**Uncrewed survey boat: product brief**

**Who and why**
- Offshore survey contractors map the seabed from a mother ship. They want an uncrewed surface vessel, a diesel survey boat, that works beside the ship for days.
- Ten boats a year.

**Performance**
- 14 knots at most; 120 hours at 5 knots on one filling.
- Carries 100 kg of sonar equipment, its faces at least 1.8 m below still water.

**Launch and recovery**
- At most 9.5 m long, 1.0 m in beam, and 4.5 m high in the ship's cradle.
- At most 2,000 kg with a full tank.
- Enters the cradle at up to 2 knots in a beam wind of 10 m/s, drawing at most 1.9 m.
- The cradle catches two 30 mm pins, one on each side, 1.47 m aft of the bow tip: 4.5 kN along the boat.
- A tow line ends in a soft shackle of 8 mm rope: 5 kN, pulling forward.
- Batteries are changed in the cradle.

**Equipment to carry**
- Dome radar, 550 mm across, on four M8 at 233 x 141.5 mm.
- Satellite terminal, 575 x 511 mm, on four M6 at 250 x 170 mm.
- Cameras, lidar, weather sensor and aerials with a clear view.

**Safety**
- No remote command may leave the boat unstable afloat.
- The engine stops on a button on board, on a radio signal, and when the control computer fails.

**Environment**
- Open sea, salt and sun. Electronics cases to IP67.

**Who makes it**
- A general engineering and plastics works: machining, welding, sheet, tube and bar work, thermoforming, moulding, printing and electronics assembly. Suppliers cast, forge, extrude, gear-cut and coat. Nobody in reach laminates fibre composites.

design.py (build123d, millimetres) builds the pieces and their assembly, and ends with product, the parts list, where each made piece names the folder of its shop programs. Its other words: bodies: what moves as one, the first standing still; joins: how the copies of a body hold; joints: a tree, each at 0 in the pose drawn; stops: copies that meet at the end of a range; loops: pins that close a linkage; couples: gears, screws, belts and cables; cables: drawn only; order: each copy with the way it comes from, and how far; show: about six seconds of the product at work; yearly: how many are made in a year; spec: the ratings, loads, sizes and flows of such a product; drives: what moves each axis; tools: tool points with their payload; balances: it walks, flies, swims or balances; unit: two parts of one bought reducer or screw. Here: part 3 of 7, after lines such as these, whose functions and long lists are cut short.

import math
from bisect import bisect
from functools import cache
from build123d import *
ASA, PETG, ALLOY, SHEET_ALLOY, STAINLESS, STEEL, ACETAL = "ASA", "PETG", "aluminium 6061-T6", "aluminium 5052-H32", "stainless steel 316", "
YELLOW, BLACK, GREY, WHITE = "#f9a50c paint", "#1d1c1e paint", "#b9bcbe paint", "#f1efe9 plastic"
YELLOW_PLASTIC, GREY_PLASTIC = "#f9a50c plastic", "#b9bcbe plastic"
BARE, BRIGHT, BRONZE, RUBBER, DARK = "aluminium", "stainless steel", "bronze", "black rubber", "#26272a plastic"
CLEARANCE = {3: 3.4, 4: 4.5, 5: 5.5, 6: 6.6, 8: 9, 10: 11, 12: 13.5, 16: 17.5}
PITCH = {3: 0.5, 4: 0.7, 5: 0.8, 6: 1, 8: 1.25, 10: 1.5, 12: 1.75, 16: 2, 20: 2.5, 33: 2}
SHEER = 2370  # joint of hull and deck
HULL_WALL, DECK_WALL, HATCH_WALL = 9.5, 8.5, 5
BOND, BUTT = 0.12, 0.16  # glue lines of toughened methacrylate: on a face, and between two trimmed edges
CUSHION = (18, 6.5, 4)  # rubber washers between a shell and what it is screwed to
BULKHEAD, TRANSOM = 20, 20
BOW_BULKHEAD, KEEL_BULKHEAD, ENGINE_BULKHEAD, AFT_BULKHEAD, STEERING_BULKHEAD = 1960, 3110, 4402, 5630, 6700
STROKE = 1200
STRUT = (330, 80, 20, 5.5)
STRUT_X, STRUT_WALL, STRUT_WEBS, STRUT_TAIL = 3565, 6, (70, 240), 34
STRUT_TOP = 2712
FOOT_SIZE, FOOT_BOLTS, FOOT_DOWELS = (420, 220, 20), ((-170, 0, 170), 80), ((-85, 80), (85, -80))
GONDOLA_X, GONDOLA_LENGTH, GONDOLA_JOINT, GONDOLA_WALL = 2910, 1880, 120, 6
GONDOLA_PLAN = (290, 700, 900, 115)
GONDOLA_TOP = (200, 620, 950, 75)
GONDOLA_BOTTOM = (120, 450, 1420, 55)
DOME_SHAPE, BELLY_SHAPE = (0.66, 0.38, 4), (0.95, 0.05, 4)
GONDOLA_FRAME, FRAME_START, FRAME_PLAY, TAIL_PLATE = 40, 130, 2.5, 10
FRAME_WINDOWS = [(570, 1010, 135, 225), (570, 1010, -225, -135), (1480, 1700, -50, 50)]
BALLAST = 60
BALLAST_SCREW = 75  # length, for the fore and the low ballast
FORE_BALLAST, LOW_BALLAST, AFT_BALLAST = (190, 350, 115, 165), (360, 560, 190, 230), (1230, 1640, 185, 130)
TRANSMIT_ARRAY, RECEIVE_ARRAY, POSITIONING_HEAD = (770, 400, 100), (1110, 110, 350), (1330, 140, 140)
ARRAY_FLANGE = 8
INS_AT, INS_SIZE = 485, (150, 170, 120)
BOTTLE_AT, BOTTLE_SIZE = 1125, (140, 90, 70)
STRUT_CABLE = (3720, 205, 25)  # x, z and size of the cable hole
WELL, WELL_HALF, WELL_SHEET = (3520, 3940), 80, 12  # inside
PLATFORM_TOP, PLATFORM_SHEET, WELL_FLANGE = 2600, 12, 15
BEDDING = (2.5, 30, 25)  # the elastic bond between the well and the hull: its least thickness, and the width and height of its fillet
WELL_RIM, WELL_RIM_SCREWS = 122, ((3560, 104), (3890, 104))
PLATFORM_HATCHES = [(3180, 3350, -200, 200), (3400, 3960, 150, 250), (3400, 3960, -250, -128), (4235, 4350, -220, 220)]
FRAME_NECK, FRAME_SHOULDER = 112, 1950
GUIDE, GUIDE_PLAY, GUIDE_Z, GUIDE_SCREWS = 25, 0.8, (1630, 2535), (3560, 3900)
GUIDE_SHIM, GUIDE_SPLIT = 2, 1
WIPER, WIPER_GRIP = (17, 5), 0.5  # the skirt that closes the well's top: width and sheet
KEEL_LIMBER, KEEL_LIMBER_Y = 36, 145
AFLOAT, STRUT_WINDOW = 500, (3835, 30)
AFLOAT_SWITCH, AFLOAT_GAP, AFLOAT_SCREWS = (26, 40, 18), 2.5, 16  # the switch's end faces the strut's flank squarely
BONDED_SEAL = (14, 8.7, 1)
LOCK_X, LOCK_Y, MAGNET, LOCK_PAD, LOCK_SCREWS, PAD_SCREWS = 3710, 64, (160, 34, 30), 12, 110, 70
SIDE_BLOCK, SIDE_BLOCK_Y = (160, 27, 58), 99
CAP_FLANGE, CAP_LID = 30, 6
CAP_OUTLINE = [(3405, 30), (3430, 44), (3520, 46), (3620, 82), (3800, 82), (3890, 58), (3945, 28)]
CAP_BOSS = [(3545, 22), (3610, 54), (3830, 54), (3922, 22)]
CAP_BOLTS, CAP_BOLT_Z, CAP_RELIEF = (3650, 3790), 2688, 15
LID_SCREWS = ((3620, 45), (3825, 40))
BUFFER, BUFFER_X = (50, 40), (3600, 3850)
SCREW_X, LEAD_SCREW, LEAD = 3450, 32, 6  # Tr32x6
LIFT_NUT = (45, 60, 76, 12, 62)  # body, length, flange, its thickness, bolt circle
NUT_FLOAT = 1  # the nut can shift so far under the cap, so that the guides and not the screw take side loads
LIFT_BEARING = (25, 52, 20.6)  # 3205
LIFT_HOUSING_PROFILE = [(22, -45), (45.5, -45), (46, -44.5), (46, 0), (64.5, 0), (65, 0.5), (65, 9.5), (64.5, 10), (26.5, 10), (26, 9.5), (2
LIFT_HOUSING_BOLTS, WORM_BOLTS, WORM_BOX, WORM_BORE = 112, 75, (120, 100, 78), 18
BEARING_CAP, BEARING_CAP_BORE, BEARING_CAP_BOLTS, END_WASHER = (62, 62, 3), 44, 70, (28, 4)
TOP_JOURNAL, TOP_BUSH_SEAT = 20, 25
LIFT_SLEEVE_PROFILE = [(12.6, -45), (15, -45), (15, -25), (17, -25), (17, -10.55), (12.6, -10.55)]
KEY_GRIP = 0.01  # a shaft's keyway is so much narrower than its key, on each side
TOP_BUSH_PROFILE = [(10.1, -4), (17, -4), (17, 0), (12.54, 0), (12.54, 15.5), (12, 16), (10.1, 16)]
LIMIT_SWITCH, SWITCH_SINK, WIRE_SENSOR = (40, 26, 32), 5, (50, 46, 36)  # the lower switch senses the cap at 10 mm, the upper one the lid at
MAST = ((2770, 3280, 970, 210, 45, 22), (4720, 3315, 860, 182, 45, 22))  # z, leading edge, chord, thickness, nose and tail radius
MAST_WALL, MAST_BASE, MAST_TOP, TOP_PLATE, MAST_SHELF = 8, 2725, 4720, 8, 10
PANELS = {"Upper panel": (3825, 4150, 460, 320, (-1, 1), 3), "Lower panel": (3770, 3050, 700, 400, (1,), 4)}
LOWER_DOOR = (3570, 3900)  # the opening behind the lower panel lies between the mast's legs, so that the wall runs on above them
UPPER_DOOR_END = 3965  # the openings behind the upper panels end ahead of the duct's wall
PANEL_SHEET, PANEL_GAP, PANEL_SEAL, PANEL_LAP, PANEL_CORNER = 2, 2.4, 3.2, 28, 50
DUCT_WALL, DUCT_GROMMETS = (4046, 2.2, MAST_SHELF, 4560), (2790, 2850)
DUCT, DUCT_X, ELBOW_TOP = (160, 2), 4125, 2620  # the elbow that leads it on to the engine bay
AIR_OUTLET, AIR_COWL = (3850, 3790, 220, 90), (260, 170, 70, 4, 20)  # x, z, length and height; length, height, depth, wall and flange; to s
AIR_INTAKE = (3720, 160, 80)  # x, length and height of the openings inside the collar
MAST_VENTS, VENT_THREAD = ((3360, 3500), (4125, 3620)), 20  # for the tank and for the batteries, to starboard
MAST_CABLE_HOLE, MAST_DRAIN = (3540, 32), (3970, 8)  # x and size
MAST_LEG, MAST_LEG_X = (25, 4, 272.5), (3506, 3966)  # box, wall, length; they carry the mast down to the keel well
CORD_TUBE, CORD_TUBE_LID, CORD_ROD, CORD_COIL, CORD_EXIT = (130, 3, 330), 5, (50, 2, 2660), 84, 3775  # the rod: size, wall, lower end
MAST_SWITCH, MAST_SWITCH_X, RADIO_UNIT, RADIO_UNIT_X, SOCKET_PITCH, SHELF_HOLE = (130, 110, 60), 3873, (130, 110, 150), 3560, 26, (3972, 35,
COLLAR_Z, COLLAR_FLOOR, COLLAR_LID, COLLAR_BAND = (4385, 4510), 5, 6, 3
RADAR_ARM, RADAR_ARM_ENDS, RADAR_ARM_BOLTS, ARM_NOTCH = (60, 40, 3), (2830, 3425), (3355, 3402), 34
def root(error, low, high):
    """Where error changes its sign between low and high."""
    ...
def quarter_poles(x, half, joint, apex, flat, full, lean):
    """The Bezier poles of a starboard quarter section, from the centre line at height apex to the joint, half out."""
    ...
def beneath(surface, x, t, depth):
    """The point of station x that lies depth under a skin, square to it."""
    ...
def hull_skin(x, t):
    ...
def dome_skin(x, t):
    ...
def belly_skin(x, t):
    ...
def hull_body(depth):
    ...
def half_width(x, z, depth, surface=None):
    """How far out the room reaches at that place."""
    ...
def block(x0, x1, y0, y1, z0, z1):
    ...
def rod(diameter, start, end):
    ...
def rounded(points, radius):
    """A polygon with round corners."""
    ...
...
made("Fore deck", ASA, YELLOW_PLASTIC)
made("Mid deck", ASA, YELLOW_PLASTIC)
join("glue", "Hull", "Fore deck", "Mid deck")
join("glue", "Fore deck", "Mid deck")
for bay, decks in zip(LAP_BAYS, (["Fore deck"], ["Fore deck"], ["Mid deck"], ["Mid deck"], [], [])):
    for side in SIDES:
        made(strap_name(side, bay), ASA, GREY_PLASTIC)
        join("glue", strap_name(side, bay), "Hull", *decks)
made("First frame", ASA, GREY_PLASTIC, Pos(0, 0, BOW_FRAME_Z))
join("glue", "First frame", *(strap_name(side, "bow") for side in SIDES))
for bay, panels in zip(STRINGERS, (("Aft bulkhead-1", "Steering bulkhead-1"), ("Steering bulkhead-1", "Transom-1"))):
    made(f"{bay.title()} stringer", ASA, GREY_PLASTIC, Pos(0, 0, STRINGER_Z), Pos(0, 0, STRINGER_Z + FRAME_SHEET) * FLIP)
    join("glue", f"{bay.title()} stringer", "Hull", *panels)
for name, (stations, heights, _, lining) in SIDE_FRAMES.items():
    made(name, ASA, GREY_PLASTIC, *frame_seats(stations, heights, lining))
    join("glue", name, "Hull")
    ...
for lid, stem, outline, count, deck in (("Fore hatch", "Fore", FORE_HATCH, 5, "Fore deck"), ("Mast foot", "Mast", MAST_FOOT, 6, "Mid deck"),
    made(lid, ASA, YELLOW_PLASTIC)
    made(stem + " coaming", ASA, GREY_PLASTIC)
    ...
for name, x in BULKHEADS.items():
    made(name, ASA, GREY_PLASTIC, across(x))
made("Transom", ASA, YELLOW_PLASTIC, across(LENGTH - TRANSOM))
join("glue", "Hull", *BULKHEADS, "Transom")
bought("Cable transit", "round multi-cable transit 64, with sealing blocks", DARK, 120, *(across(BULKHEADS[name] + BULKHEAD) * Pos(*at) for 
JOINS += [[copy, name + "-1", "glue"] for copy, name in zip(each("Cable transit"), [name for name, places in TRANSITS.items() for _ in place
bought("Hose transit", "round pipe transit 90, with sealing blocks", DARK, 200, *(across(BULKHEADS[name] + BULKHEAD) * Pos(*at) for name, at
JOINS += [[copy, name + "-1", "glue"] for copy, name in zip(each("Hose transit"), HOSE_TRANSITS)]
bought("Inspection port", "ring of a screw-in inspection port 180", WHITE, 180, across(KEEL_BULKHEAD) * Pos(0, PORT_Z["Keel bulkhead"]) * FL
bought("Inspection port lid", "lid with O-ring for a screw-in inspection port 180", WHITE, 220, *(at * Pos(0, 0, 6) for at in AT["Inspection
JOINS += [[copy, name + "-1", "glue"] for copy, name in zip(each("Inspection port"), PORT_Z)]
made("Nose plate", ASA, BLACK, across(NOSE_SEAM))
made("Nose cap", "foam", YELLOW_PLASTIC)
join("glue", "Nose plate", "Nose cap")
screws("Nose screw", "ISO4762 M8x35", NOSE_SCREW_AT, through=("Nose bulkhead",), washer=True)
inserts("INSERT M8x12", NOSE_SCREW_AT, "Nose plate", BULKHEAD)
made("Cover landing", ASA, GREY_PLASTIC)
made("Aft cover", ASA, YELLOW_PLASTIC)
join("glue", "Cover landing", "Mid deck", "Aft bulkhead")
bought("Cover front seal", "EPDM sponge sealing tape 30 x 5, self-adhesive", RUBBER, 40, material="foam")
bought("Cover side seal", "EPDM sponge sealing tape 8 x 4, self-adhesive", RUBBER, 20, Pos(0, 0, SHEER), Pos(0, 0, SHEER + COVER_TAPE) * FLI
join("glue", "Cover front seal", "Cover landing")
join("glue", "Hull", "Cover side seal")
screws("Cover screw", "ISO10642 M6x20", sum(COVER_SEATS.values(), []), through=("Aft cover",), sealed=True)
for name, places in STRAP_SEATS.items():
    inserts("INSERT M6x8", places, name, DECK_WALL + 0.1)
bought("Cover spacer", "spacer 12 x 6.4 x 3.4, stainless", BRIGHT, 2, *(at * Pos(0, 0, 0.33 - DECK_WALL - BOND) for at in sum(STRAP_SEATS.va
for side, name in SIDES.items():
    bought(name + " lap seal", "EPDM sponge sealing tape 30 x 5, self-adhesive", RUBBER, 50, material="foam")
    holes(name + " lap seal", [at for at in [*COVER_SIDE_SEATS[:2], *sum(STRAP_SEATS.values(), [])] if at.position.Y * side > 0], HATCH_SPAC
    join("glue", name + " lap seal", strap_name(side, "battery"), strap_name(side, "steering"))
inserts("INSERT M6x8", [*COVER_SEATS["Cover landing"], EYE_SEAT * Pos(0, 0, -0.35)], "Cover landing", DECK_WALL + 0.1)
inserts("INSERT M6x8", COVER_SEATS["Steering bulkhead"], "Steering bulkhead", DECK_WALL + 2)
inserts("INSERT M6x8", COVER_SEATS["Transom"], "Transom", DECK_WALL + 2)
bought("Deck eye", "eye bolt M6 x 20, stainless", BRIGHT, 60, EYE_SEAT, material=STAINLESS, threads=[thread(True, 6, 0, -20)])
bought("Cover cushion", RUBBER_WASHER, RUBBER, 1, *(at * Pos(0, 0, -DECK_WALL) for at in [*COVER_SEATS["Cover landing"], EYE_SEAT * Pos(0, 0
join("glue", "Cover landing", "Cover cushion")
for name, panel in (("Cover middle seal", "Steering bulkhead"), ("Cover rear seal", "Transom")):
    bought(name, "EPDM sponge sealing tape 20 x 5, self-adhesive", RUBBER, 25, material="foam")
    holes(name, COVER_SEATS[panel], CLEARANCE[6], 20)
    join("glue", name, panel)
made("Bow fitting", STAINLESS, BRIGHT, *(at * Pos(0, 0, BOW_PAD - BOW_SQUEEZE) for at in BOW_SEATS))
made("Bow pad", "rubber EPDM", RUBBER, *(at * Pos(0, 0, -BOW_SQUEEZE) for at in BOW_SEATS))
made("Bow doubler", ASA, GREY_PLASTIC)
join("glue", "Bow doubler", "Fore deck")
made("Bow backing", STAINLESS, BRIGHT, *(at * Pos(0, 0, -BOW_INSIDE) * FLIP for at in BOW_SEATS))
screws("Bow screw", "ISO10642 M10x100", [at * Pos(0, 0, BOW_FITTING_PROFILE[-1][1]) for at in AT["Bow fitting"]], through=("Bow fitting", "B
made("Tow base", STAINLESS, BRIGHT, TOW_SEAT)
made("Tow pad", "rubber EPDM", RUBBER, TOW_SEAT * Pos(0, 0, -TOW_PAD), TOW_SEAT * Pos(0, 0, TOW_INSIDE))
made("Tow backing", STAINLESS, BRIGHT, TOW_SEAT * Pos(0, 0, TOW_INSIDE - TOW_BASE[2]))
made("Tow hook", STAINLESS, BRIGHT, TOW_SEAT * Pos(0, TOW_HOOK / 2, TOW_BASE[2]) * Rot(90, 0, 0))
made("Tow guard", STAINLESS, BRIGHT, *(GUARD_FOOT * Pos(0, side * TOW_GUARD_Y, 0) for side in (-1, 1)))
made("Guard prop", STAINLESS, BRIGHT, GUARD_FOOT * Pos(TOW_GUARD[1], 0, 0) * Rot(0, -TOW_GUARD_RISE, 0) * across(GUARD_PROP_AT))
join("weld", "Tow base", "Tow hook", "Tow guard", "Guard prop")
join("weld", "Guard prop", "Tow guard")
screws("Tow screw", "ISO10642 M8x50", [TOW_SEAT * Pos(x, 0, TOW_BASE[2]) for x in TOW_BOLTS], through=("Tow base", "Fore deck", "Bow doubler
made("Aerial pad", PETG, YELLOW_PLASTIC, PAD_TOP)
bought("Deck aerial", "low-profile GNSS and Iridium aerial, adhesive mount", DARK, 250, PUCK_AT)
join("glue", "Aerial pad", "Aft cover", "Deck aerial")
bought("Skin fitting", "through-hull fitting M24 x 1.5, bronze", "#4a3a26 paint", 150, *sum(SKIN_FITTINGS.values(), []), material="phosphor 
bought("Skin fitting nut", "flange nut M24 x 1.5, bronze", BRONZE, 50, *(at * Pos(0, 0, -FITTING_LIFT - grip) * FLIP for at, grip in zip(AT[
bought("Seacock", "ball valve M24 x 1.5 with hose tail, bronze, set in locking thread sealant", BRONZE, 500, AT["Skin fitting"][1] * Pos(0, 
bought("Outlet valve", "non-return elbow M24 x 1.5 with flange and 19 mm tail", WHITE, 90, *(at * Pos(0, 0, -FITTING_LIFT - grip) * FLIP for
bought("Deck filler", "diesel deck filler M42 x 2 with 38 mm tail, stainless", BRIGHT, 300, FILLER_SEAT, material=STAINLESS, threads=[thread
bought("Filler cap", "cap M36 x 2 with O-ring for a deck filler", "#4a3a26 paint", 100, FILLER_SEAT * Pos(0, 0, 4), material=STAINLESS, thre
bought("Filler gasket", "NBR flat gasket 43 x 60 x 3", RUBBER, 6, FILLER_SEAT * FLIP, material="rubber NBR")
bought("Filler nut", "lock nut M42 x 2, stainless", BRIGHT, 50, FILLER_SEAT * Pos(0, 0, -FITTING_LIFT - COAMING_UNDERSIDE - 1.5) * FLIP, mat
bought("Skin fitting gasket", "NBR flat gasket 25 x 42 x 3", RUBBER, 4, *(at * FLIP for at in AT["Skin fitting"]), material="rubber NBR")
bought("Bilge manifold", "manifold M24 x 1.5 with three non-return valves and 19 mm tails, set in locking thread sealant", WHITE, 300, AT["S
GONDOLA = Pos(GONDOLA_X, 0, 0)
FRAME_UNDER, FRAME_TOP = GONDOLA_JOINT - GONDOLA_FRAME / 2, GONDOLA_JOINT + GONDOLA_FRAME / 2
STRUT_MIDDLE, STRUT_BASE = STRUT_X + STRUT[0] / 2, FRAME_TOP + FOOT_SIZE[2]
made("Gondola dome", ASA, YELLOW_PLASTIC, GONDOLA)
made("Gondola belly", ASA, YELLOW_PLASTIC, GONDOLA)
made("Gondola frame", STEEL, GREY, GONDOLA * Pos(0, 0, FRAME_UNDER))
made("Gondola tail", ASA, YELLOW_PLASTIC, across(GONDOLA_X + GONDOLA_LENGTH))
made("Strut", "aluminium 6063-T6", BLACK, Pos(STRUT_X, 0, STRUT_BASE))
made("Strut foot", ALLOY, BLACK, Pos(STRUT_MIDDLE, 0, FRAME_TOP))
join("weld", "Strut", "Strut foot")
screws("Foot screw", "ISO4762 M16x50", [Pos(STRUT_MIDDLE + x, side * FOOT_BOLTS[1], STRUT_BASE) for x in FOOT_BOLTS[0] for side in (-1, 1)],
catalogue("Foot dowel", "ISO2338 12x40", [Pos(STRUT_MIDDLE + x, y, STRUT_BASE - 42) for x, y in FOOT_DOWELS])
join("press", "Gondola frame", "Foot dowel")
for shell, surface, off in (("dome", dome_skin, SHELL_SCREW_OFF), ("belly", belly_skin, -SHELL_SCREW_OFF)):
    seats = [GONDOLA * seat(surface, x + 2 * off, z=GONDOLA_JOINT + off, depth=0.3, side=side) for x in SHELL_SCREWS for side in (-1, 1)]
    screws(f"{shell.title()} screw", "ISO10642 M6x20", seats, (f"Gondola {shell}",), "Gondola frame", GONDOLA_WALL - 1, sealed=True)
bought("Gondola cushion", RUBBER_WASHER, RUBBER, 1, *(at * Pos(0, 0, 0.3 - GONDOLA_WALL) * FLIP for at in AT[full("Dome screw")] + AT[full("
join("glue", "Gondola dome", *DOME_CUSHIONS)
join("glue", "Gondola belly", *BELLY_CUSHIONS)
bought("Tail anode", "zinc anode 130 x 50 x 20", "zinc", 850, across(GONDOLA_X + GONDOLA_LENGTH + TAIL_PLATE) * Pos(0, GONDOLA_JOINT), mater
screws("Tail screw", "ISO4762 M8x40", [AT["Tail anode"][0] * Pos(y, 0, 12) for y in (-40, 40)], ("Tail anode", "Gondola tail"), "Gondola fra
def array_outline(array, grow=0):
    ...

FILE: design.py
def make_gondola_frame():
    xs = [FRAME_START + (GONDOLA_LENGTH - FRAME_START) * (k / 16) ** 1.3 for k in range(17)]
    edge = [(x, min(half_width(x, FRAME_TOP, GONDOLA_WALL + FRAME_PLAY, dome_skin), half_width(x, FRAME_UNDER, GONDOLA_WALL + FRAME_PLAY, belly_skin))) for x in xs]
    with BuildPart() as frame:
        with BuildSketch():
            with BuildLine():
                starboard, port_side = Spline(edge), Spline([(x, -y) for x, y in edge])
                Line(starboard @ 0, port_side @ 0)
                Line(starboard @ 1, port_side @ 1)
            make_face()
            add([window(*sizes, 25) for sizes in FRAME_WINDOWS], mode=Mode.SUBTRACT)
        extrude(amount=GONDOLA_FRAME, dir=(0, 0, 1))
        add(drilled("Gondola frame"), mode=Mode.SUBTRACT)
    return frame.part


def make_gondola_cushion():
    return tube_of(*CUSHION)


def make_gondola_tail():
    half, halves = GONDOLA_PLAN[3], ((GONDOLA_JOINT + GONDOLA_TOP[3], DOME_SHAPE), (GONDOLA_JOINT - GONDOLA_BOTTOM[3], BELLY_SHAPE))
    with BuildPart() as tail:
        with BuildSketch():
            with BuildLine():
                for apex, shape in halves:
                    for side in (-1, 1):
                        Bezier([(side * y, z) for _, y, z in quarter_poles(0, half, GONDOLA_JOINT, apex, *shape)])
            make_face()
        extrude(amount=TAIL_PLATE, dir=(0, 0, 1))
        add(drilled("Gondola tail"), mode=Mode.SUBTRACT)
    return tail.part


def anode(name, seat_z=12):
    with BuildPart() as zinc:
        with BuildSketch():
            SlotOverall(130, 50)
        extrude(amount=20)
        fillet(zinc.edges().group_by(Axis.Z)[-1], 8)
        with Locations((-40, 0, 20), (40, 0, 20)):
            Hole(9, 20 - seat_z)
        add(drilled(name), mode=Mode.SUBTRACT)
    return zinc.part


def make_tail_anode():
    return anode("Tail anode")


def strut_face():
    """The extrusion's section: three cells between two webs, and a solid tail."""
    cells = [(0, STRUT_WEBS[0] - STRUT_WALL / 2), (STRUT_WEBS[0] + STRUT_WALL / 2, STRUT_WEBS[1] - STRUT_WALL / 2), (STRUT_WEBS[1] + STRUT_WALL / 2, STRUT[0] - STRUT_TAIL)]
    with BuildSketch() as voids:
        add(foil(*STRUT[:3], STRUT_WALL + 0.5, -STRUT_WALL))
        add([window(x0, x1, -60, 60, 0) for x0, x1 in cells], mode=Mode.INTERSECT)
        fillet([v for v in voids.vertices() if v.X > STRUT[2]], 3)
    with BuildSketch() as section:
        add(foil(*STRUT))
        add(voids.sketch, mode=Mode.SUBTRACT)
    return section.sketch.face()


def make_strut():
    with BuildPart() as strut:
        extrude(strut_face(), STRUT_TOP - STRUT_BASE, dir=(0, 0, 1))
        add(drilled("Strut"), mode=Mode.SUBTRACT)
    return strut.part


def make_strut_foot():
    with BuildPart() as foot:
        with BuildSketch():
            RectangleRounded(*FOOT_SIZE[:2], 25)
        extrude(amount=FOOT_SIZE[2])
        add(drilled("Strut foot"), mode=Mode.SUBTRACT)
    return foot.part


made("Fore ballast", STEEL, GREY, GONDOLA * Pos(0, 0, FRAME_TOP), GONDOLA * Pos(0, 0, FRAME_UNDER) * FLIP)
made("Low ballast", STEEL, GREY, AT["Fore ballast"][1])
made("Aft ballast", STEEL, GREY, GONDOLA * Pos(0, 0, FRAME_TOP))
fore_seats = [at * Pos(sum(FORE_BALLAST[:2]) / 2 + 25, y, BALLAST) for at in AT["Fore ballast"] for y in (-60, 60)]
low_seats = [AT["Low ballast"][0] * Pos(sum(LOW_BALLAST[:2]) / 2 + 20, y, BALLAST) for y in (-130, 130)]
screws("Fore ballast screw", f"ISO4017 M12x{BALLAST_SCREW}", fore_seats + low_seats, locked=True)
holes("Fore ballast", fore_seats, CLEARANCE[12], BALLAST + 2)
holes("Low ballast", low_seats, CLEARANCE[12], BALLAST + 2)
tapped("Gondola frame", fore_seats[:2], 12, 0, BALLAST, GONDOLA_FRAME)
tapped("Gondola frame", low_seats, 12, BALLAST_SCREW + 2 * PITCH[12], BALLAST)
screws("Aft ballast screw", "ISO4017 M12x80", grid_of(AT["Aft ballast"][0] * Pos(sum(AFT_BALLAST[:2]) / 2 + 10, 0, BALLAST), 260, 180), ("Aft ballast",), "Gondola frame", BALLAST, GONDOLA_FRAME)


def ballast(name, sizes):
    x0, x1, fore, aft = sizes
    with BuildPart() as weight:
        extrude(rounded([(x0, -fore), (x1, -aft), (x1, aft), (x0, fore)], 30), BALLAST)
        add(drilled(name), mode=Mode.SUBTRACT)
    return weight.part


def make_fore_ballast():
    return ballast("Fore ballast", FORE_BALLAST)


def make_low_ballast():
    return ballast("Low ballast", LOW_BALLAST)


def make_aft_ballast():
    return ballast("Aft ballast", AFT_BALLAST)


# The sonars hang under the frame with their faces flush in the belly
for name, what, grams, array in (("Transmit array", "multibeam sonar transmit array with its amplifiers, 200 to 400 kHz, 48 V, Ethernet", 19000, TRANSMIT_ARRAY), ("Receive array", "multibeam sonar receive array with its digitisers, 200 to 400 kHz, 48 V, Ethernet", 18000, RECEIVE_ARRAY),
                                 ("Positioning head", "USBL acoustic positioning head and modem", 8000, POSITIONING_HEAD)):
    bought(name, what, "#8a1f1a plastic", grams, GONDOLA * Pos(array[0], 0, FRAME_UNDER) * FLIP)
    spread = (array[1] + 24, array[2] - 50) if array[1] <= array[2] else (array[1] - 60, array[2] + 24)
    screws(name + " screw", "ISO4762 M8x25", grid_of(AT[name][0] * Pos(0, 0, ARRAY_FLANGE), *spread), (name,), "Gondola frame", ARRAY_FLANGE)
bought("Attitude unit", "fibre-optic gyro inertial navigation unit, 24 V 20 W, titanium housing", "#6f7478 paint", 12000, GONDOLA * Pos(INS_AT, 0, FRAME_TOP))
bought("Junction bottle", "subsea junction box with Ethernet switch, trigger lines and 48 V to 24 V converter, oil-filled", DARK, 3000, GONDOLA * Pos(BOTTLE_AT, 0, FRAME_TOP) * Rot(0, 0, 90))
unit_screws("Gondola unit screw", "ISO4762 M6x16", {"Attitude unit": INS_SIZE, "Junction bottle": BOTTLE_SIZE}, "Gondola frame")


def sonar(name, array):
    with BuildPart() as head:
        extrude(array_outline((0, *array[1:])), FRAME_UNDER)
        with BuildSketch():
            RectangleRounded(*((array[1] + 44, array[2] - 20) if array[1] <= array[2] else (array[1] - 30, array[2] + 44)), 6)
        extrude(amount=ARRAY_FLANGE)
        add(drilled(name), mode=Mode.SUBTRACT)
    return head.part


def make_transmit_array():
    return sonar("Transmit array", TRANSMIT_ARRAY)


def make_receive_array():
    return sonar("Receive array", RECEIVE_ARRAY)


def make_positioning_head():
    return sonar("Positioning head", POSITIONING_HEAD)


def boxed(name, size, fins=0):
    with BuildPart() as unit:
        add(unit_box(size, fins))
        add(drilled(name), mode=Mode.SUBTRACT)
    return unit.part


def make_attitude_unit():
    return boxed("Attitude unit", INS_SIZE)


def make_junction_bottle():
    return boxed("Junction bottle", BOTTLE_SIZE)


# ---------------------------------------------------------------- keel well

PLATFORM_UNDER = PLATFORM_TOP - PLATFORM_SHEET
WELL_TOP, WELL_OUT = PLATFORM_UNDER - WELL_FLANGE, WELL_HALF + WELL_SHEET
made("Fore keel frame", SHEET_ALLOY, GREY, across(WELL[0] - WELL_SHEET))
made("Aft keel frame", SHEET_ALLOY, GREY, across(WELL[1]))
made("Well side", SHEET_ALLOY, GREY, along_boat(-WELL_HALF), along_boat(WELL_OUT))
made("Well flange", SHEET_ALLOY, GREY, Pos(0, 0, WELL_TOP))
made("Platform", SHEET_ALLOY, BARE, Pos(0, 0, PLATFORM_UNDER))
GUIDE_PLACES = [at for z in GUIDE_Z for at in (Pos(0, 0, z), Pos(0, 0, z + GUIDE) * FLIP)]
made("Keel guide", ACETAL, WHITE, *GUIDE_PLACES)
made("Guide shim", ACETAL, WHITE, *(at * along_boat(WELL_HALF) for at in GUIDE_PLACES))
made("Strut wiper", "rubber EPDM", RUBBER, Pos(0, 0, PLATFORM_UNDER - WIPER[1]))
join("glue", "Strut wiper", "Platform")
join("weld", "Well side", "Fore keel frame", "Aft keel frame", "Well flange")
join("weld", "Well flange", "Fore keel frame", "Aft keel frame")
# The well lies in a bed of elastic adhesive, which seals it and lets hull and metal grow apart in the sun
BEDDINGS = {"Port bedding": ("Well side-1", 150), "Starboard bedding": ("Well side-2", 150), "Fore bedding": ("Fore keel frame", 40), "Aft bedding": ("Aft keel frame", 40)}
for name, (bedded, grams) in BEDDINGS.items():
    bought(name, "bead of elastic polyurethane structural adhesive", RUBBER, grams, material="rubber")
    join("glue", name, "Hull", bedded)
guide_seats = {side: [spot((x, side * WELL_OUT, z + GUIDE / 2), (0, side, 0)) for z in GUIDE_Z for x in GUIDE_SCREWS] for side in (-1, 1)}
bought("Guide screw seal", "bonded seal M8, stainless and NBR", BRIGHT, 1, *guide_seats[-1], *guide_seats[1], material=STAINLESS)
screws("Guide screw", "ISO4762 M8x30", [at * Pos(0, 0, BONDED_SEAL[2]) for at in AT["Guide screw seal"]])
tapped("Keel guide", AT["Guide screw"][4:6], 8, 30 + 2 * PITCH[8], WELL_SHEET + BONDED_SEAL[2] + GUIDE_SHIM)
holes("Guide shim", [spot((x, WELL_HALF - GUIDE_SHIM, GUIDE_Z[0] + GUIDE / 2), (0, -1, 0)) for x in GUIDE_SCREWS], CLEARANCE[8], GUIDE_SHIM + 2)
holes("Well side", guide_seats[-1], CLEARANCE[8], WELL_SHEET + 2)
screws("Platform screw", "ISO4762 M10x25", [Pos(x, side * y, PLATFORM_TOP) for x, y in WELL_RIM_SCREWS for side in (-1, 1)], ("Platform",), "Well flange", PLATFORM_SHEET, WELL_FLANGE)
join("glue", "Platform", "Keel bulkhead", "Engine bulkhead")


def keel_frame(x):
    with BuildPart() as frame:
        with BuildSketch():
            add(room_section(x, x + WELL_SHEET, HULL_WALL + BEDDING[0], deck=False))
            add(rounded([(-500, 1400), (500, 1400), (500, FRAME_SHOULDER), (FRAME_NECK, FRAME_SHOULDER), (FRAME_NECK, SHEER), (-FRAME_NECK, SHEER), (-FRAME_NECK, FRAME_SHOULDER), (-500, FRAME_SHOULDER)], 0), mode=Mode.INTERSECT)
            add(window(-FRAME_NECK, FRAME_NECK, SHEER - 100, WELL_TOP, 0))
            with Locations((-185, FRAME_SHOULDER - 110), (185, FRAME_SHOULDER - 110)):
                Circle(45, mode=Mode.SUBTRACT)
            with Locations([(side * KEEL_LIMBER_Y, skin_height(hull_skin, x, KEEL_LIMBER_Y, HULL_WALL + BEDDING[0] + WELL_SHEET + KEEL_LIMBER / 2)) for side in (-1, 1)]):
                Circle(KEEL_LIMBER / 2, mode=Mode.SUBTRACT)
        extrude(amount=WELL_SHEET)
    return frame.part


def frame_bedding(x):
    with BuildPart() as bead:
        with BuildSketch(across(x)):
            add(room_section(x, x + WELL_SHEET, deck=False))
            add(window(-500, 500, 1400, FRAME_SHOULDER, 0), mode=Mode.INTERSECT)
            add(room_section(x, x + WELL_SHEET, HULL_WALL + BEDDING[0], deck=False), mode=Mode.SUBTRACT)
        extrude(amount=WELL_SHEET, dir=AFT)
    return bead.part


def make_fore_bedding():
    return frame_bedding(WELL[0] - WELL_SHEET)


def make_aft_bedding():
    return frame_bedding(WELL[1])


def make_fore_keel_frame():
    return keel_frame(WELL[0] - WELL_SHEET)


def make_aft_keel_frame():
    return keel_frame(WELL[1])


def skin_height(surface, x, y, depth):
    return beneath(surface, x, root(lambda t: beneath(surface, x, t, depth).Y - abs(y), 0, 1.02), depth).Z

def make_well_side():
    sole = [(x, skin_height(hull_skin, x, WELL_OUT, HULL_WALL + BEDDING[0])) for x in (WELL[0], sum(WELL) / 2, WELL[1])]
    with BuildPart() as side:
        with BuildSketch():
            with BuildLine():
                ThreePointArc(*sole)
                Polyline(sole[2], (WELL[1], WELL_TOP), (WELL[0], WELL_TOP), sole[0])
            make_face()
        extrude(amount=WELL_SHEET, dir=(0, 0, 1))
        add(drilled("Well side"), mode=Mode.SUBTRACT)
    return side.part


def bedding(side):
    foot = skin_height(hull_skin, WELL[1], WELL_OUT, HULL_WALL)
    section = rounded([(side * y, z) for y, z in ((WELL_HALF, foot - 40), (WELL_OUT + BEDDING[1], foot - 40), (WELL_OUT + BEDDING[1], foot - BEDDING[2]), (WELL_OUT, foot + BEDDING[2]), (WELL_HALF, foot + BEDDING[2]))], 0)
    with BuildPart() as bead:
        extrude(across(WELL[0] + BOND) * section, WELL[1] - WELL[0] - 2 * BOND, dir=AFT)
        add(hull_body(HULL_WALL), mode=Mode.INTERSECT)
        add(AT["Well side"][side > 0] * make_well_side(), mode=Mode.SUBTRACT)
    return bead.part


def make_port_bedding():
    return bedding(-1)


def make_starboard_bedding():
    return bedding(1)


def make_well_flange():
    with BuildPart() as flange:
        with BuildSketch():
            add(window(WELL[0] - 18, WELL[1] + 42, -WELL_RIM, WELL_RIM, 10))
            with Locations([(at.position.X, at.position.Y) for at in AT["Mast leg"][:2]]):
                Circle(18)
            add(window(WELL[0], WELL[1], -WELL_HALF, WELL_HALF, 3), mode=Mode.SUBTRACT)
        extrude(amount=WELL_FLANGE)
        add(drilled("Well flange"), mode=Mode.SUBTRACT)
    return flange.part


def make_keel_guide():
    with BuildPart() as guide:
        with BuildSketch():
            add(window(WELL[0] + 0.3, WELL[1] - 0.3, GUIDE_SPLIT / 2, WELL_HALF - GUIDE_SHIM, 4))
            add(strut_section(GUIDE_PLAY), mode=Mode.SUBTRACT)
        extrude(amount=GUIDE)
        add(drilled("Keel guide"), mode=Mode.SUBTRACT)
    return guide.part


def make_guide_shim():
    with BuildPart() as shim:
        extrude(window(WELL[0] + 6, WELL[1] - 6, 0, GUIDE, 2), GUIDE_SHIM)
        add(drilled("Guide shim"), mode=Mode.SUBTRACT)
    return shim.part


def make_strut_wiper():
    with BuildPart() as wiper:
        with BuildSketch():
            add(strut_section(WIPER[0]))
            add(strut_section(-WIPER_GRIP), mode=Mode.SUBTRACT)
        extrude(amount=WIPER[1], dir=(0, 0, 1))
    return wiper.part


def make_guide_screw_seal():
    return tube_of(*BONDED_SEAL)


def make_platform():
    ends = (KEEL_BULKHEAD + BULKHEAD + BOND, ENGINE_BULKHEAD - BOND)
    fore, middle, aft = ((x, half_width(x, PLATFORM_TOP, DECK_WALL + 4)) for x in (ends[0], sum(ends) / 2, ends[1]))
    with BuildPart() as platform:
        with BuildSketch():
            with BuildLine():
                starboard = ThreePointArc(fore, middle, aft)
                port_side = ThreePointArc(*((x, -y) for x, y in (fore, middle, aft)))
                Line(starboard @ 0, port_side @ 0)
                Line(starboard @ 1, port_side @ 1)
            make_face()
            add([strut_section(5), *(window(*sizes, 30) for sizes in PLATFORM_HATCHES)], mode=Mode.SUBTRACT)
            with Locations((SCREW_X, 0)):
                Circle(LIFT_HOUSING_PROFILE[2][0] + 0.3, mode=Mode.SUBTRACT)
            with Locations((DUCT_X, 0)):
                Circle(DUCT[0] / 2 + BOND, mode=Mode.SUBTRACT)
        extrude(amount=PLATFORM_SHEET, dir=(0, 0, 1))
        add(drilled("Platform"), mode=Mode.SUBTRACT)
    return platform.part


# ---------------------------------------------------------------- strut cap and lock

CAP_Z = PLATFORM_TOP + MAGNET[2] + LOCK_PAD
LID_TOP = STRUT_TOP + CAP_LID
made("Strut cap", ALLOY, BARE, Pos(0, 0, CAP_Z))
made("Strut lid", SHEET_ALLOY, BARE, Pos(0, 0, STRUT_TOP))
made("Lock pad", "stainless steel 430", BRIGHT, *(Pos(LOCK_X, side * LOCK_Y, CAP_Z - LOCK_PAD) for side in (-1, 1)))
made("Side block", ACETAL, WHITE, *(Pos(LOCK_X, side * SIDE_BLOCK_Y, PLATFORM_TOP) for side in (-1, 1)))
bought("Lock magnet", "permanent electromagnet 24 V 15 W, 2 kN, releases when powered", "zinc steel", 1100, *(Pos(LOCK_X, side * LOCK_Y, PLATFORM_TOP) for side in (-1, 1)))
bought("Buffer", "rubber buffer 50 x 40 with M10 stud, 450 N/mm", RUBBER, 120, *(Pos(x, 0, LID_TOP + STROKE + BUFFER[1]) * FLIP for x in BUFFER_X), threads=[thread(True, 10, 0, -10)])
bought("Limit switch", "inductive limit switch 24 V, IP68, 15 mm on all metals", "#e0b020 plastic", 90, Pos(3850, 55, PLATFORM_TOP), Pos(3900, 0, LID_TOP + STROKE + BUFFER[1]) * FLIP)
bought("Afloat switch", "flush inductive switch 24 V, IP68, 5 mm on all metals", "#e0b020 plastic", 40, strut_flank(STRUT_WINDOW[0]) * Pos(0, -AFLOAT_GAP - AFLOAT_SWITCH[1] / 2, PLATFORM_TOP))
bought("Draw-wire sensor", "draw-wire position encoder, 1500 mm, absolute", DARK, 400, Pos(3952, 0, PLATFORM_TOP))
ends_of = lambda name, z, apart=LOCK_SCREWS: [at * Pos(i * apart / 2, 0, z) for at in AT[name] for i in (-1, 1)]
screws("Magnet screw", "ISO4762 M6x25", [at * FLIP for at in ends_of("Lock magnet", -PLATFORM_SHEET)], ("Platform",), "Lock magnet", PLATFORM_SHEET)
screws("Pad screw", "ISO4762 M6x40", ends_of("Lock pad", LOCK_PAD + CAP_FLANGE, PAD_SCREWS), ("Strut cap",), "Lock pad", CAP_FLANGE, LOCK_PAD)
screws("Block screw", "ISO4762 M8x70", ends_of("Side block", SIDE_BLOCK[2]), ("Side block",), "Platform", SIDE_BLOCK[2], PLATFORM_SHEET, washer=True, locked=True)
screws("Cap bolt", "ISO4017 M12x130", [spot((x, -CAP_BOSS[1][1], CAP_BOLT_Z), (0, -1, 0)) for x in CAP_BOLTS], ("Strut cap", "Strut"), grip=2 * CAP_BOSS[1][1], washer=True, nut=True, hole=12.1)
screws("Lid screw", "ISO4762 M6x16", [Pos(x, side * y, LID_TOP) for x, y in LID_SCREWS for side in (-1, 1)], ("Strut lid",), "Strut cap", CAP_LID)
bought("Lid grommet", "barbed rubber grommet 25, gripping a 12 mm cable", RUBBER, 4, Pos(CORD_EXIT, 0, LID_TOP), material="rubber EPDM")
bought("Rod grommet", "barbed rubber grommet 58, for a 50 mm tube", RUBBER, 10, Pos(STRUT_CABLE[0], 0, LID_TOP), material="rubber EPDM")
holes("Strut lid", AT["Rod grommet"], CORD_ROD[0] + 8, CAP_LID + 2)
holes("Strut lid", AT["Lid grommet"], STRUT_CABLE[2], CAP_LID + 2)
join("press", "Strut lid", "Lid grommet", "Rod grommet")
holes("Strut cap", [Pos(SCREW_X, 0, CAP_Z + CAP_FLANGE)], LIFT_NUT[0] + 2 * NUT_FLOAT, CAP_FLANGE + 2)
screws("Switch screw", "ISO4762 M4x35", ends_of("Limit switch", LIMIT_SWITCH[2] - SWITCH_SINK, 28) + ends_of("Afloat switch", AFLOAT_SWITCH[2], AFLOAT_SCREWS))
holes("Limit switch", AT["Switch screw"][:4], CLEARANCE[4], LIMIT_SWITCH[2])
holes("Limit switch", [at * Pos(0, 0, SWITCH_SINK + 1) for at in AT["Switch screw"][:4]], 8, SWITCH_SINK + 1)
holes("Afloat switch", AT["Switch screw"][4:], CLEARANCE[4], AFLOAT_SWITCH[2] + 2)
tapped("Platform", AT["Switch screw"][:2], 4, 0, LIMIT_SWITCH[2] - SWITCH_SINK, PLATFORM_SHEET)
tapped("Platform", AT["Switch screw"][4:], 4, 0, AFLOAT_SWITCH[2], PLATFORM_SHEET)
screws("Sensor screw", "ISO4762 M4x45", [AT["Draw-wire sensor"][0] * Pos(18, y, WIRE_SENSOR[2]) for y in (-16, 16)], ("Draw-wire sensor",), "Platform", WIRE_SENSOR[2], PLATFORM_SHEET)


def symmetric(half, radius):
    return rounded([(x, -y) for x, y in half] + half[::-1], radius)


def cap_seat():
    """The strut's section as measured on its length of extrusion, with a relief at its tail for the cutter; the cross bolts' holes are drilled through both."""
    with BuildSketch() as section:
        add(strut_section(0.2))
        with Locations((STRUT_X + STRUT[0] - CAP_RELIEF + 2, 0)):
            Circle(CAP_RELIEF)
    return section.sketch.face()


def make_strut_cap():
    with BuildPart() as cap:
        extrude(symmetric(CAP_OUTLINE, 12), CAP_FLANGE)
        extrude(symmetric(CAP_BOSS, 12), STRUT_TOP - CAP_Z)
        extrude(cap_seat(), STRUT_TOP - CAP_Z, dir=(0, 0, 1), mode=Mode.SUBTRACT)
        add(drilled("Strut cap"), mode=Mode.SUBTRACT)
    return cap.part


def make_strut_lid():
    with BuildPart() as lid:
        extrude(symmetric(CAP_BOSS, 12), CAP_LID)
        add(drilled("Strut lid"), mode=Mode.SUBTRACT)
    return lid.part


def grommet(hole, bore, depth):
    return revolved([(bore / 2, 2), (hole / 2 + 2.5, 2), (hole / 2 + 2.5, 0), (hole / 2 + 0.2, 0), (hole / 2 + 0.2, -depth), (hole / 2 + 1, -depth), (hole / 2 - 0.5, -depth - 2.5), (bore / 2, -depth - 2.5)])


def make_lid_grommet():
    return grommet(STRUT_CABLE[2], 12, CAP_LID)


def make_rod_grommet():
    return grommet(CORD_ROD[0] + 8, CORD_ROD[0] + 1, CAP_LID)


def bar_of(name, size, radius):
    with BuildPart() as bar:
        with BuildSketch():
            RectangleRounded(*size[:2], radius)
        extrude(amount=size[2])
        add(drilled(name), mode=Mode.SUBTRACT)
    return bar.part


def make_lock_pad():
    return bar_of("Lock pad", (*MAGNET[:2], LOCK_PAD), 5)


def make_lock_magnet():
    return bar_of("Lock magnet", MAGNET, 2)


def make_side_block():
    with BuildPart() as guide:
        add(bar_of("Side block", SIDE_BLOCK, 6))
        chamfer(guide.faces().sort_by(Axis.Z)[-1].outer_wire().edges(), 4)
    return guide.part


def make_limit_switch():
    return bar_of("Limit switch", LIMIT_SWITCH, 3)


def make_afloat_switch():
    return bar_of("Afloat switch", AFLOAT_SWITCH, 2)


def make_draw_wire_sensor():
    return bar_of("Draw-wire sensor", WIRE_SENSOR, 5)


def make_buffer():
    with BuildPart() as buffer:
        revolve(turned([(0, -10), (5, -10), (5, 0), (BUFFER[0] / 2, 0), (BUFFER[0] / 2 - 3, BUFFER[1]), (0, BUFFER[1])]), Axis.Z)
    return buffer.part


# ---------------------------------------------------------------- keel lift

LIFT = Pos(SCREW_X, 0, PLATFORM_TOP)
SHELF_Z = LID_TOP + STROKE + BUFFER[1]
BEARING_Z, WORM_Z = LIFT_HOUSING_PROFILE[-1][1], LIFT_HOUSING_PROFILE[0][1]
GEAR_MOTOR = "worm gear motor 24 V 500 W brushless, 24 N m at 150 rpm behind its 20:1 gearbox, with encoder, 3 N m spring brake with hand release, and hand crank socket"
LEAD_SCREW_SET = "lead screw Tr32x6 with machined ends and flanged bronze nut"
made("Lift housing", ALLOY, BARE, LIFT)
bought("Lift bearing outer ring", "double-row angular contact bearing 3205-2RS, stainless", BRIGHT, 120, LIFT * Pos(0, 0, BEARING_Z))
bought("Lift bearing inner ring", "double-row angular contact bearing 3205-2RS, stainless", BRIGHT, 60, LIFT * Pos(0, 0, BEARING_Z))
# The motor points forward, so that a crank reaches its socket through the keel bulkhead's hand hole
bought("Lift gear motor", GEAR_MOTOR, "#3d5f8f paint", 7200, LIFT * Pos(0, 0, WORM_Z) * Rot(0, 0, -90))
bought("Lift output hub", GEAR_MOTOR, BRIGHT, 600, LIFT * Pos(0, 0, WORM_Z))
bought("Lift screw", LEAD_SCREW_SET, BRIGHT, 7600, LIFT, material=STAINLESS)
bought("Lift nut", LEAD_SCREW_SET, BRONZE, 750, Pos(SCREW_X, 0, CAP_Z), material="phosphor bronze")
bought("Lift key", "parallel key DIN 6885 6 x 6 x 50", BRIGHT, 14, LIFT * Pos(WORM_BORE / 2 - 3.5, 0, WORM_Z - 65), material=STAINLESS)
made("Bearing cap", STAINLESS, BRIGHT, LIFT * Pos(0, 0, BEARING_Z + LIFT_BEARING[2]))
# The end screw clamps washer, hub, sleeve and inner ring against the lift screw's shoulder
made("Lift sleeve", STAINLESS, BRIGHT, LIFT)
made("End washer", STAINLESS, BRIGHT, LIFT * Pos(0, 0, WORM_Z - WORM_BOX[2]) * FLIP)
made("Top bush", ACETAL, WHITE, Pos(SCREW_X, 0, SHELF_Z))
join("press", "Lift screw", "Lift bearing inner ring", "Lift key")
screws("Housing screw", "ISO4762 M8x20", ring_of(LIFT * Pos(0, 0, 10), LIFT_HOUSING_BOLTS), ("Lift housing",), "Platform", 10, PLATFORM_SHEET)
screws("Worm box screw", "ISO4762 M6x65", ring_of(LIFT * Pos(0, 0, 10), WORM_BOLTS, start=0), ("Lift housing",), "Lift gear motor", 10 - WORM_Z)
screws("Bearing cap screw", "ISO4762 M5x12", ring_of(AT["Bearing cap"][0] * Pos(0, 0, BEARING_CAP[2]), BEARING_CAP_BOLTS), ("Bearing cap",), "Lift housing", BEARING_CAP[2])
screws("End screw", "ISO4762 M6x20", [AT["End washer"][0] * Pos(0, 0, END_WASHER[1])], ("End washer",), "Lift screw", END_WASHER[1] + 3)
shoulder_screws("Lift nut screw", 8, CAP_FLANGE, "stainless, with locking patch", BRIGHT, 20, *ring_of(Pos(SCREW_X, 0, CAP_Z), LIFT_NUT[4]))
holes("Strut cap", [at * Pos(0, 0, CAP_FLANGE) for at in AT["Lift nut screw"]], 8 + 2 * NUT_FLOAT, CAP_FLANGE + 2)
tapped("Lift nut", AT["Lift nut screw"], 6, 0, 0, LIFT_NUT[3])


def make_lift_housing():
    with BuildPart() as housing:
        revolve(turned(LIFT_HOUSING_PROFILE), Axis.Z)
        add(drilled("Lift housing"), mode=Mode.SUBTRACT)
    return housing.part


def make_bearing_cap():
    with BuildPart() as cap:
        add(bar_of("Bearing cap", BEARING_CAP, 6))
        Hole(BEARING_CAP_BORE / 2)
    return cap.part


def make_lift_sleeve():
    return revolved(LIFT_SLEEVE_PROFILE)


def make_end_washer():
    return post_of("End washer", *END_WASHER)


def tube_of(outside, inside, length):
    with BuildPart() as tube:
        with BuildSketch():
            Circle(outside / 2)
            Circle(inside / 2, mode=Mode.SUBTRACT)
        extrude(amount=length)
    return tube.part


def make_lift_bearing_outer_ring():
    return tube_of(LIFT_BEARING[1], 36.1, LIFT_BEARING[2])


def make_lift_bearing_inner_ring():
    return tube_of(36, LIFT_BEARING[0], LIFT_BEARING[2])


def make_lift_gear_motor():
    length, width, height = WORM_BOX
    axis = (-40, -height / 2)
    with BuildPart() as drive:
        extrude(window(48 - length, 48, -width / 2, width / 2, 12), -height)
        add([rod(diameter, (axis[0], -start, axis[1]), (axis[0], -end, axis[1])) for diameter, start, end in ((60, 45, 62), (80, 62, 200), (72, 200, 240), (50, 240, 262))])
        add([lathed([(0, 1), (15.1, 1), (15.1, -10), (20.1, -10), (20.1, 10 - height), (15.1, 10 - height), (15.1, -height - 1), (0, -height - 1)]), *drilled("Lift gear motor")], mode=Mode.SUBTRACT)
    return drive.part


def make_lift_output_hub():
    height = WORM_BOX[2]
    with BuildPart() as hub:
        revolve(turned([(WORM_BORE / 2 + 0.02, 0), (15, 0), (15, -10.1), (20, -10.1), (20, 10.1 - height), (15, 10.1 - height), (15, -height), (WORM_BORE / 2 + 0.02, -height)]), Axis.Z)
        add(block(0, WORM_BORE / 2 + 2.8, -3.02, 3.02, -height, 0), mode=Mode.SUBTRACT)
    return hub.part


def make_lift_screw():
    shoulder, top, bottom = BEARING_Z + LIFT_BEARING[2], SHELF_Z - PLATFORM_TOP, WORM_Z - WORM_BOX[2] + 3
    steps = [(WORM_BORE / 2, bottom), (WORM_BORE / 2, BEARING_Z - 4), (LIFT_BEARING[0] / 2 + 0.006, BEARING_Z - 3), (LIFT_BEARING[0] / 2 + 0.006, shoulder), (LEAD_SCREW / 2, shoulder), (LEAD_SCREW / 2, top - 10), (TOP_JOURNAL / 2, top - 10), (TOP_JOURNAL / 2, top + 6), (TOP_JOURNAL / 2 - 2, top + 8)]
    with BuildPart() as screw:
        revolve(turned([(0, bottom), *steps, (0, top + 8)]), Axis.Z)
        add([block(WORM_BORE / 2 - 3.5, 20, KEY_GRIP - 3, 3 - KEY_GRIP, WORM_Z - 65, WORM_Z - 15), *drilled("Lift screw")], mode=Mode.SUBTRACT)
    return screw.part


def make_lift_nut_screw():
    return shoulder_screw(8, CAP_FLANGE)


def make_lift_key():
    with BuildPart() as key:
        Box(6, 6, 50, align=(Align.MIN, Align.CENTER, Align.MIN))
    return key.part


def make_lift_nut():
    body_size, length, flange, thickness, _ = LIFT_NUT
    bore = LEAD_SCREW / 2 + 0.1
    with BuildPart() as nut:
        revolve(turned([(bore, -thickness), (flange / 2, -thickness), (flange / 2, 0), (body_size / 2, 0), (body_size / 2, length - thickness), (bore, length - thickness)]), Axis.Z)
        add(drilled("Lift nut"), mode=Mode.SUBTRACT)
    return nut.part


def revolved(profile):
    with BuildPart() as part:
        revolve(turned(profile), Axis.Z)
    return part.part


def make_top_bush():
    return revolved(TOP_BUSH_PROFILE)


# ---------------------------------------------------------------- mast

MAST_HALVES = {-1: "Port mast half", 1: "Starboard mast half"}
SHELF_TOP, COLLAR_MIDDLE = SHELF_Z + MAST_SHELF, (COLLAR_Z[0] + COLLAR_FLOOR + COLLAR_Z[1] - COLLAR_LID) / 2


def mast_flank(z):
    """Centre and radius of the mast's starboard flank at that height."""
    edge, *section = between(*MAST, z)
    centre, radius = foil_flank(*section)
    return centre + Vector(edge, 0, z), radius


def mast_seat(x, z, side, depth=0):
    def point(x, z):
        centre, radius = mast_flank(z)
        return Vector(x, side * (centre.Y + math.sqrt(radius**2 - (x - centre.X) ** 2)), z)

    along = (point(x + 1, z) - point(x - 1, z)).normalized()
    return spot(point(x, z), along.cross(point(x, z + 1) - point(x, z - 1)) * -side, along) * Pos(0, 0, -depth)


def mast_openings(side):
    """The openings for access and for air, and the notch for the radar arm, in x and z."""
    edge = between(*MAST, SHELF_TOP)[0]
    notch = window(edge - 40, edge + ARM_NOTCH, SHELF_TOP - 0.5, SHELF_TOP + RADAR_ARM[1] + 0.5, 7)
    span = lambda name, x, length: LOWER_DOOR if name == "Lower panel" else (x - length / 2 + PANEL_LAP, UPPER_DOOR_END)
    doors = [window(*span(name, x, length), z - height / 2 + PANEL_LAP, z + height / 2 - PANEL_LAP, PANEL_CORNER - PANEL_LAP) for name, (x, z, length, height, sides, _) in PANELS.items() if side in sides]
    for x, z, length, height in [(AIR_INTAKE[0], COLLAR_MIDDLE, *AIR_INTAKE[1:])] + [AIR_OUTLET] * (side > 0):
        doors.append(window(x - length / 2, x + length / 2, z - height / 2, z + height / 2, PANEL_CORNER - PANEL_LAP))
    return [*doors, notch]


for side, half in MAST_HALVES.items():
    made(half, ASA, YELLOW_PLASTIC)
    for (x, size), z in ((MAST_CABLE_HOLE, COLLAR_MIDDLE), (MAST_DRAIN, SHELF_TOP + 6)):
        holes(half, [mast_seat(x, z, side)], size, MAST_WALL + 3)
made("Mast shelf", SHEET_ALLOY, BARE, Pos(0, 0, SHELF_Z))
made("Top plate", SHEET_ALLOY, YELLOW, Pos(0, 0, MAST_TOP - TOP_PLATE))
join("glue", "Port mast half", "Starboard mast half")
for half in MAST_HALVES.values():
    join("glue", half, "Mast shelf", "Top plate", "Mast foot")
holes("Mast shelf", [Pos(SCREW_X, 0, SHELF_TOP)], TOP_BUSH_SEAT, MAST_SHELF + 2, ream=True)
join("press", "Top bush", "Mast shelf")
tapped("Mast shelf", AT["Buffer"], 10, 0, 0, MAST_SHELF)
tapped("Mast shelf", AT["Switch screw"][2:4], 4, 0, LIMIT_SWITCH[2] - SWITCH_SINK, MAST_SHELF)
bought("Mast switch", "sealed Ethernet switch with fused 24 V outlets, fifteen M12 sockets, 24 V 25 W", DARK, 1400, Pos(MAST_SWITCH_X, 0, SHELF_TOP))
bought("Radio unit", "sealed radio rack with VHF, AIS, network radio, Wi-Fi, Iridium and GNSS modules and a port for the weather sensor, twelve sockets, 24 V 60 W", "#33363a paint", 2600, Pos(RADIO_UNIT_X, 0, SHELF_TOP))
unit_screws("Mast switch screw", "ISO4762 M5x12", {"Mast switch": MAST_SWITCH, "Radio unit": RADIO_UNIT}, "Mast shelf", MAST_SHELF)
CORD_TOP = SHELF_Z + CORD_TUBE[2] + CORD_TUBE_LID
made("Cord tube", ALLOY, BARE, Pos(STRUT_CABLE[0], 0, SHELF_Z))
made("Cord tube lid", SHEET_ALLOY, BARE, Pos(STRUT_CABLE[0], 0, CORD_TOP - CORD_TUBE_LID))
made("Cord rod", ALLOY, BARE, Pos(STRUT_CABLE[0], 0, CORD_ROD[2]))
bought("Cord grip", "barbed rubber grommet 20, gripping a 12 mm cable", RUBBER, 3, Pos(STRUT_CABLE[0] + CORD_COIL / 2, 0, CORD_TOP), material="rubber EPDM")

holes("Cord tube lid", AT["Cord grip"], 20, CORD_TUBE_LID + 2)
join("weld", "Cord tube", "Mast shelf", "Cord tube lid")
join("weld", "Cord rod", "Cord tube lid")
join("press", "Cord grip", "Cord tube lid")
WALL_FACE = Pos(DUCT_WALL[0], 0, MAST_BASE + BOND) * Rot(0, -DUCT_WALL[1], 0) * across(0)
WALL_GROMMETS = [WALL_FACE * Pos(0, z - MAST_BASE, 0) for z in DUCT_GROMMETS]  # two more of the shelf's grommets lead cables through the duct's wall
bought("Shelf grommet", "barbed rubber grommet 25, pierced for its cables", RUBBER, 4, *(Pos(SHELF_HOLE[0], side * SHELF_HOLE[1], SHELF_TOP) for side in (-1, 1)), *WALL_GROMMETS, material="rubber EPDM")
holes("Mast shelf", AT["Shelf grommet"][:2], SHELF_HOLE[2], MAST_SHELF + 2)
for copy, sheet in zip(each("Shelf grommet"), ("Mast shelf-1", "Mast shelf-1", "Duct wall-1", "Duct wall-1")):
    join("press", copy, sheet)
made("Air cowl", ASA, YELLOW_PLASTIC, mast_seat(AIR_OUTLET[0], AIR_OUTLET[1] - 25, 1))
join("glue", "Air cowl", "Starboard mast half")
# The tank and the batteries breathe 1.4 m and more above the water, under cowls that open downward
bought("Mast vent", "tank vent M20 x 1.5 with cowl, flame gauze and gasket, stainless", BRIGHT, 80, *(mast_seat(*at, 1, -0.05) for at in MAST_VENTS), material=STAINLESS, threads=[thread(True, VENT_THREAD, -2, -20, pitch=1.5)])
bought("Vent elbow", "elbow M20 x 1.5 with 10 mm tail", DARK, 25, *(at * Pos(0, 0, -MAST_WALL - 0.16) * FLIP for at in AT["Mast vent"]), material="PA6", threads=[thread(False, VENT_THREAD, 0, 14, pitch=1.5)])
holes("Starboard mast half", AT["Mast vent"], VENT_THREAD + 0.25, MAST_WALL + 3)


def leg_seat(x, side):
    """A leg stands upright on the platform and touches the inside of the mast with its top."""
    wall = mast_seat(x, PLATFORM_TOP + MAST_LEG[2], side, MAST_WALL + BOND)
    inward = Vector(*tuple(-Plane(wall).z_dir)[:2]).normalized()
    middle = wall.position + inward * (MAST_LEG[0] / 2)
    return spot((middle.X, middle.Y, PLATFORM_TOP), UP, inward)


made("Mast leg", ALLOY, BARE, *(leg_seat(x, side) for x in MAST_LEG_X for side in (-1, 1)))
JOINS += [[copy, MAST_HALVES[side] + "-1", "glue"] for copy, side in zip(each("Mast leg"), (-1, 1, -1, 1))]
screws("Mast bolt", "ISO4762 M12x300", [at * Pos(0, 0, MAST_LEG[2]) for at in AT["Mast leg"]], ("Platform",), "Well flange", MAST_LEG[2] + PLATFORM_SHEET, WELL_FLANGE, washer=True)


def make_mast_leg():
    size, wall, length = MAST_LEG
    with BuildPart() as leg:
        with BuildSketch():
            Rectangle(size, size)
            Rectangle(size - 2 * wall, size - 2 * wall, mode=Mode.SUBTRACT)
        extrude(amount=length)
    return leg.part


def make_cord_tube():
    return tube_of(CORD_TUBE[0], CORD_TUBE[0] - 2 * CORD_TUBE[1], CORD_TUBE[2])


def make_cord_tube_lid():
    return post_of("Cord tube lid", CORD_TUBE[0], CORD_TUBE_LID)


def make_cord_rod():
    return tube_of(CORD_ROD[0], CORD_ROD[0] - 2 * CORD_ROD[1], CORD_TOP - CORD_TUBE_LID - CORD_ROD[2])


def make_shelf_grommet():
    return grommet(SHELF_HOLE[2], 16, MAST_SHELF)


def make_cord_grip():
    return grommet(20, 12, CORD_TUBE_LID)


def cowl_form(grow):
    """The mast's flank with a drafted hump on it, both grown by grow."""
    length, height, depth = AIR_COWL[:3]
    with BuildPart() as form:
        with BuildSketch(Plane.XY.offset(-10)):
            add(window(-length / 2 - grow, length / 2 + grow, -height / 2 - grow, 2 * height, 30 + grow))
        extrude(amount=depth + 10 + grow, dir=UP, taper=6)
        fillet(form.edges().group_by(Axis.Z)[-1], 12 + grow)
        add(AT["Air cowl"][0].inverse() * foil_body(MAST, AIR_OUTLET[1] - 3 * height, AIR_OUTLET[1] + height, BOND + grow))
    return form.part


def make_air_cowl():
    """It is bonded on by its flange, and opens downward, along its y."""
    length, height, depth, wall, flange = AIR_COWL
    with BuildPart() as cowl:
        add(cowl_form(wall))
        add(block(-length / 2 - flange, length / 2 + flange, -height / 2 - flange, height / 2, -20, 2 * depth), mode=Mode.INTERSECT)
        add(cowl_form(0), mode=Mode.SUBTRACT)
    return cowl.part


def make_mast_vent():
    with BuildPart() as vent:
        revolve(turned([(0, -20), (VENT_THREAD / 2, -20), (VENT_THREAD / 2, 0), (18, 0), (18, 14), (12, 20), (0, 21)]), Axis.Z)
        add([rod(12, (0, 0, -20), (0, 0, 14)), rod(11, (0, 0, 9), (0, 20, 9))], mode=Mode.SUBTRACT)
    return vent.part


def make_vent_elbow():
    with BuildPart() as elbow:
        revolve(turned([(VENT_THREAD / 2, 0), (14, 0), (14, 28), (0, 28), (0, 14), (VENT_THREAD / 2, 14)]), Axis.Z)
        add(rod(10, (0, 0, 21), (0, -40, 21)))
    return elbow.part


def make_radio_unit():
    return socket_box("Radio unit", RADIO_UNIT, 4)


def mast_half(side):
    with BuildPart() as half:
        add(foil_body(MAST, MAST_BASE, MAST_TOP - TOP_PLATE - BUTT / 2))
        add(foil_body(MAST, MAST_BASE - 5, MAST_TOP, -MAST_WALL), mode=Mode.SUBTRACT)
        add(block(3000, 4500, side * BUTT / 2, side * 200, 2700, 4800), mode=Mode.INTERSECT)
        add([Solid.extrude(along_boat(-side) * opening, (0, side * 200, 0)) for opening in mast_openings(side)], mode=Mode.SUBTRACT)
        add(drilled(MAST_HALVES[side]), mode=Mode.SUBTRACT)
    return half.part


def make_port_mast_half():
    return mast_half(-1)


def make_starboard_mast_half():
    return mast_half(1)
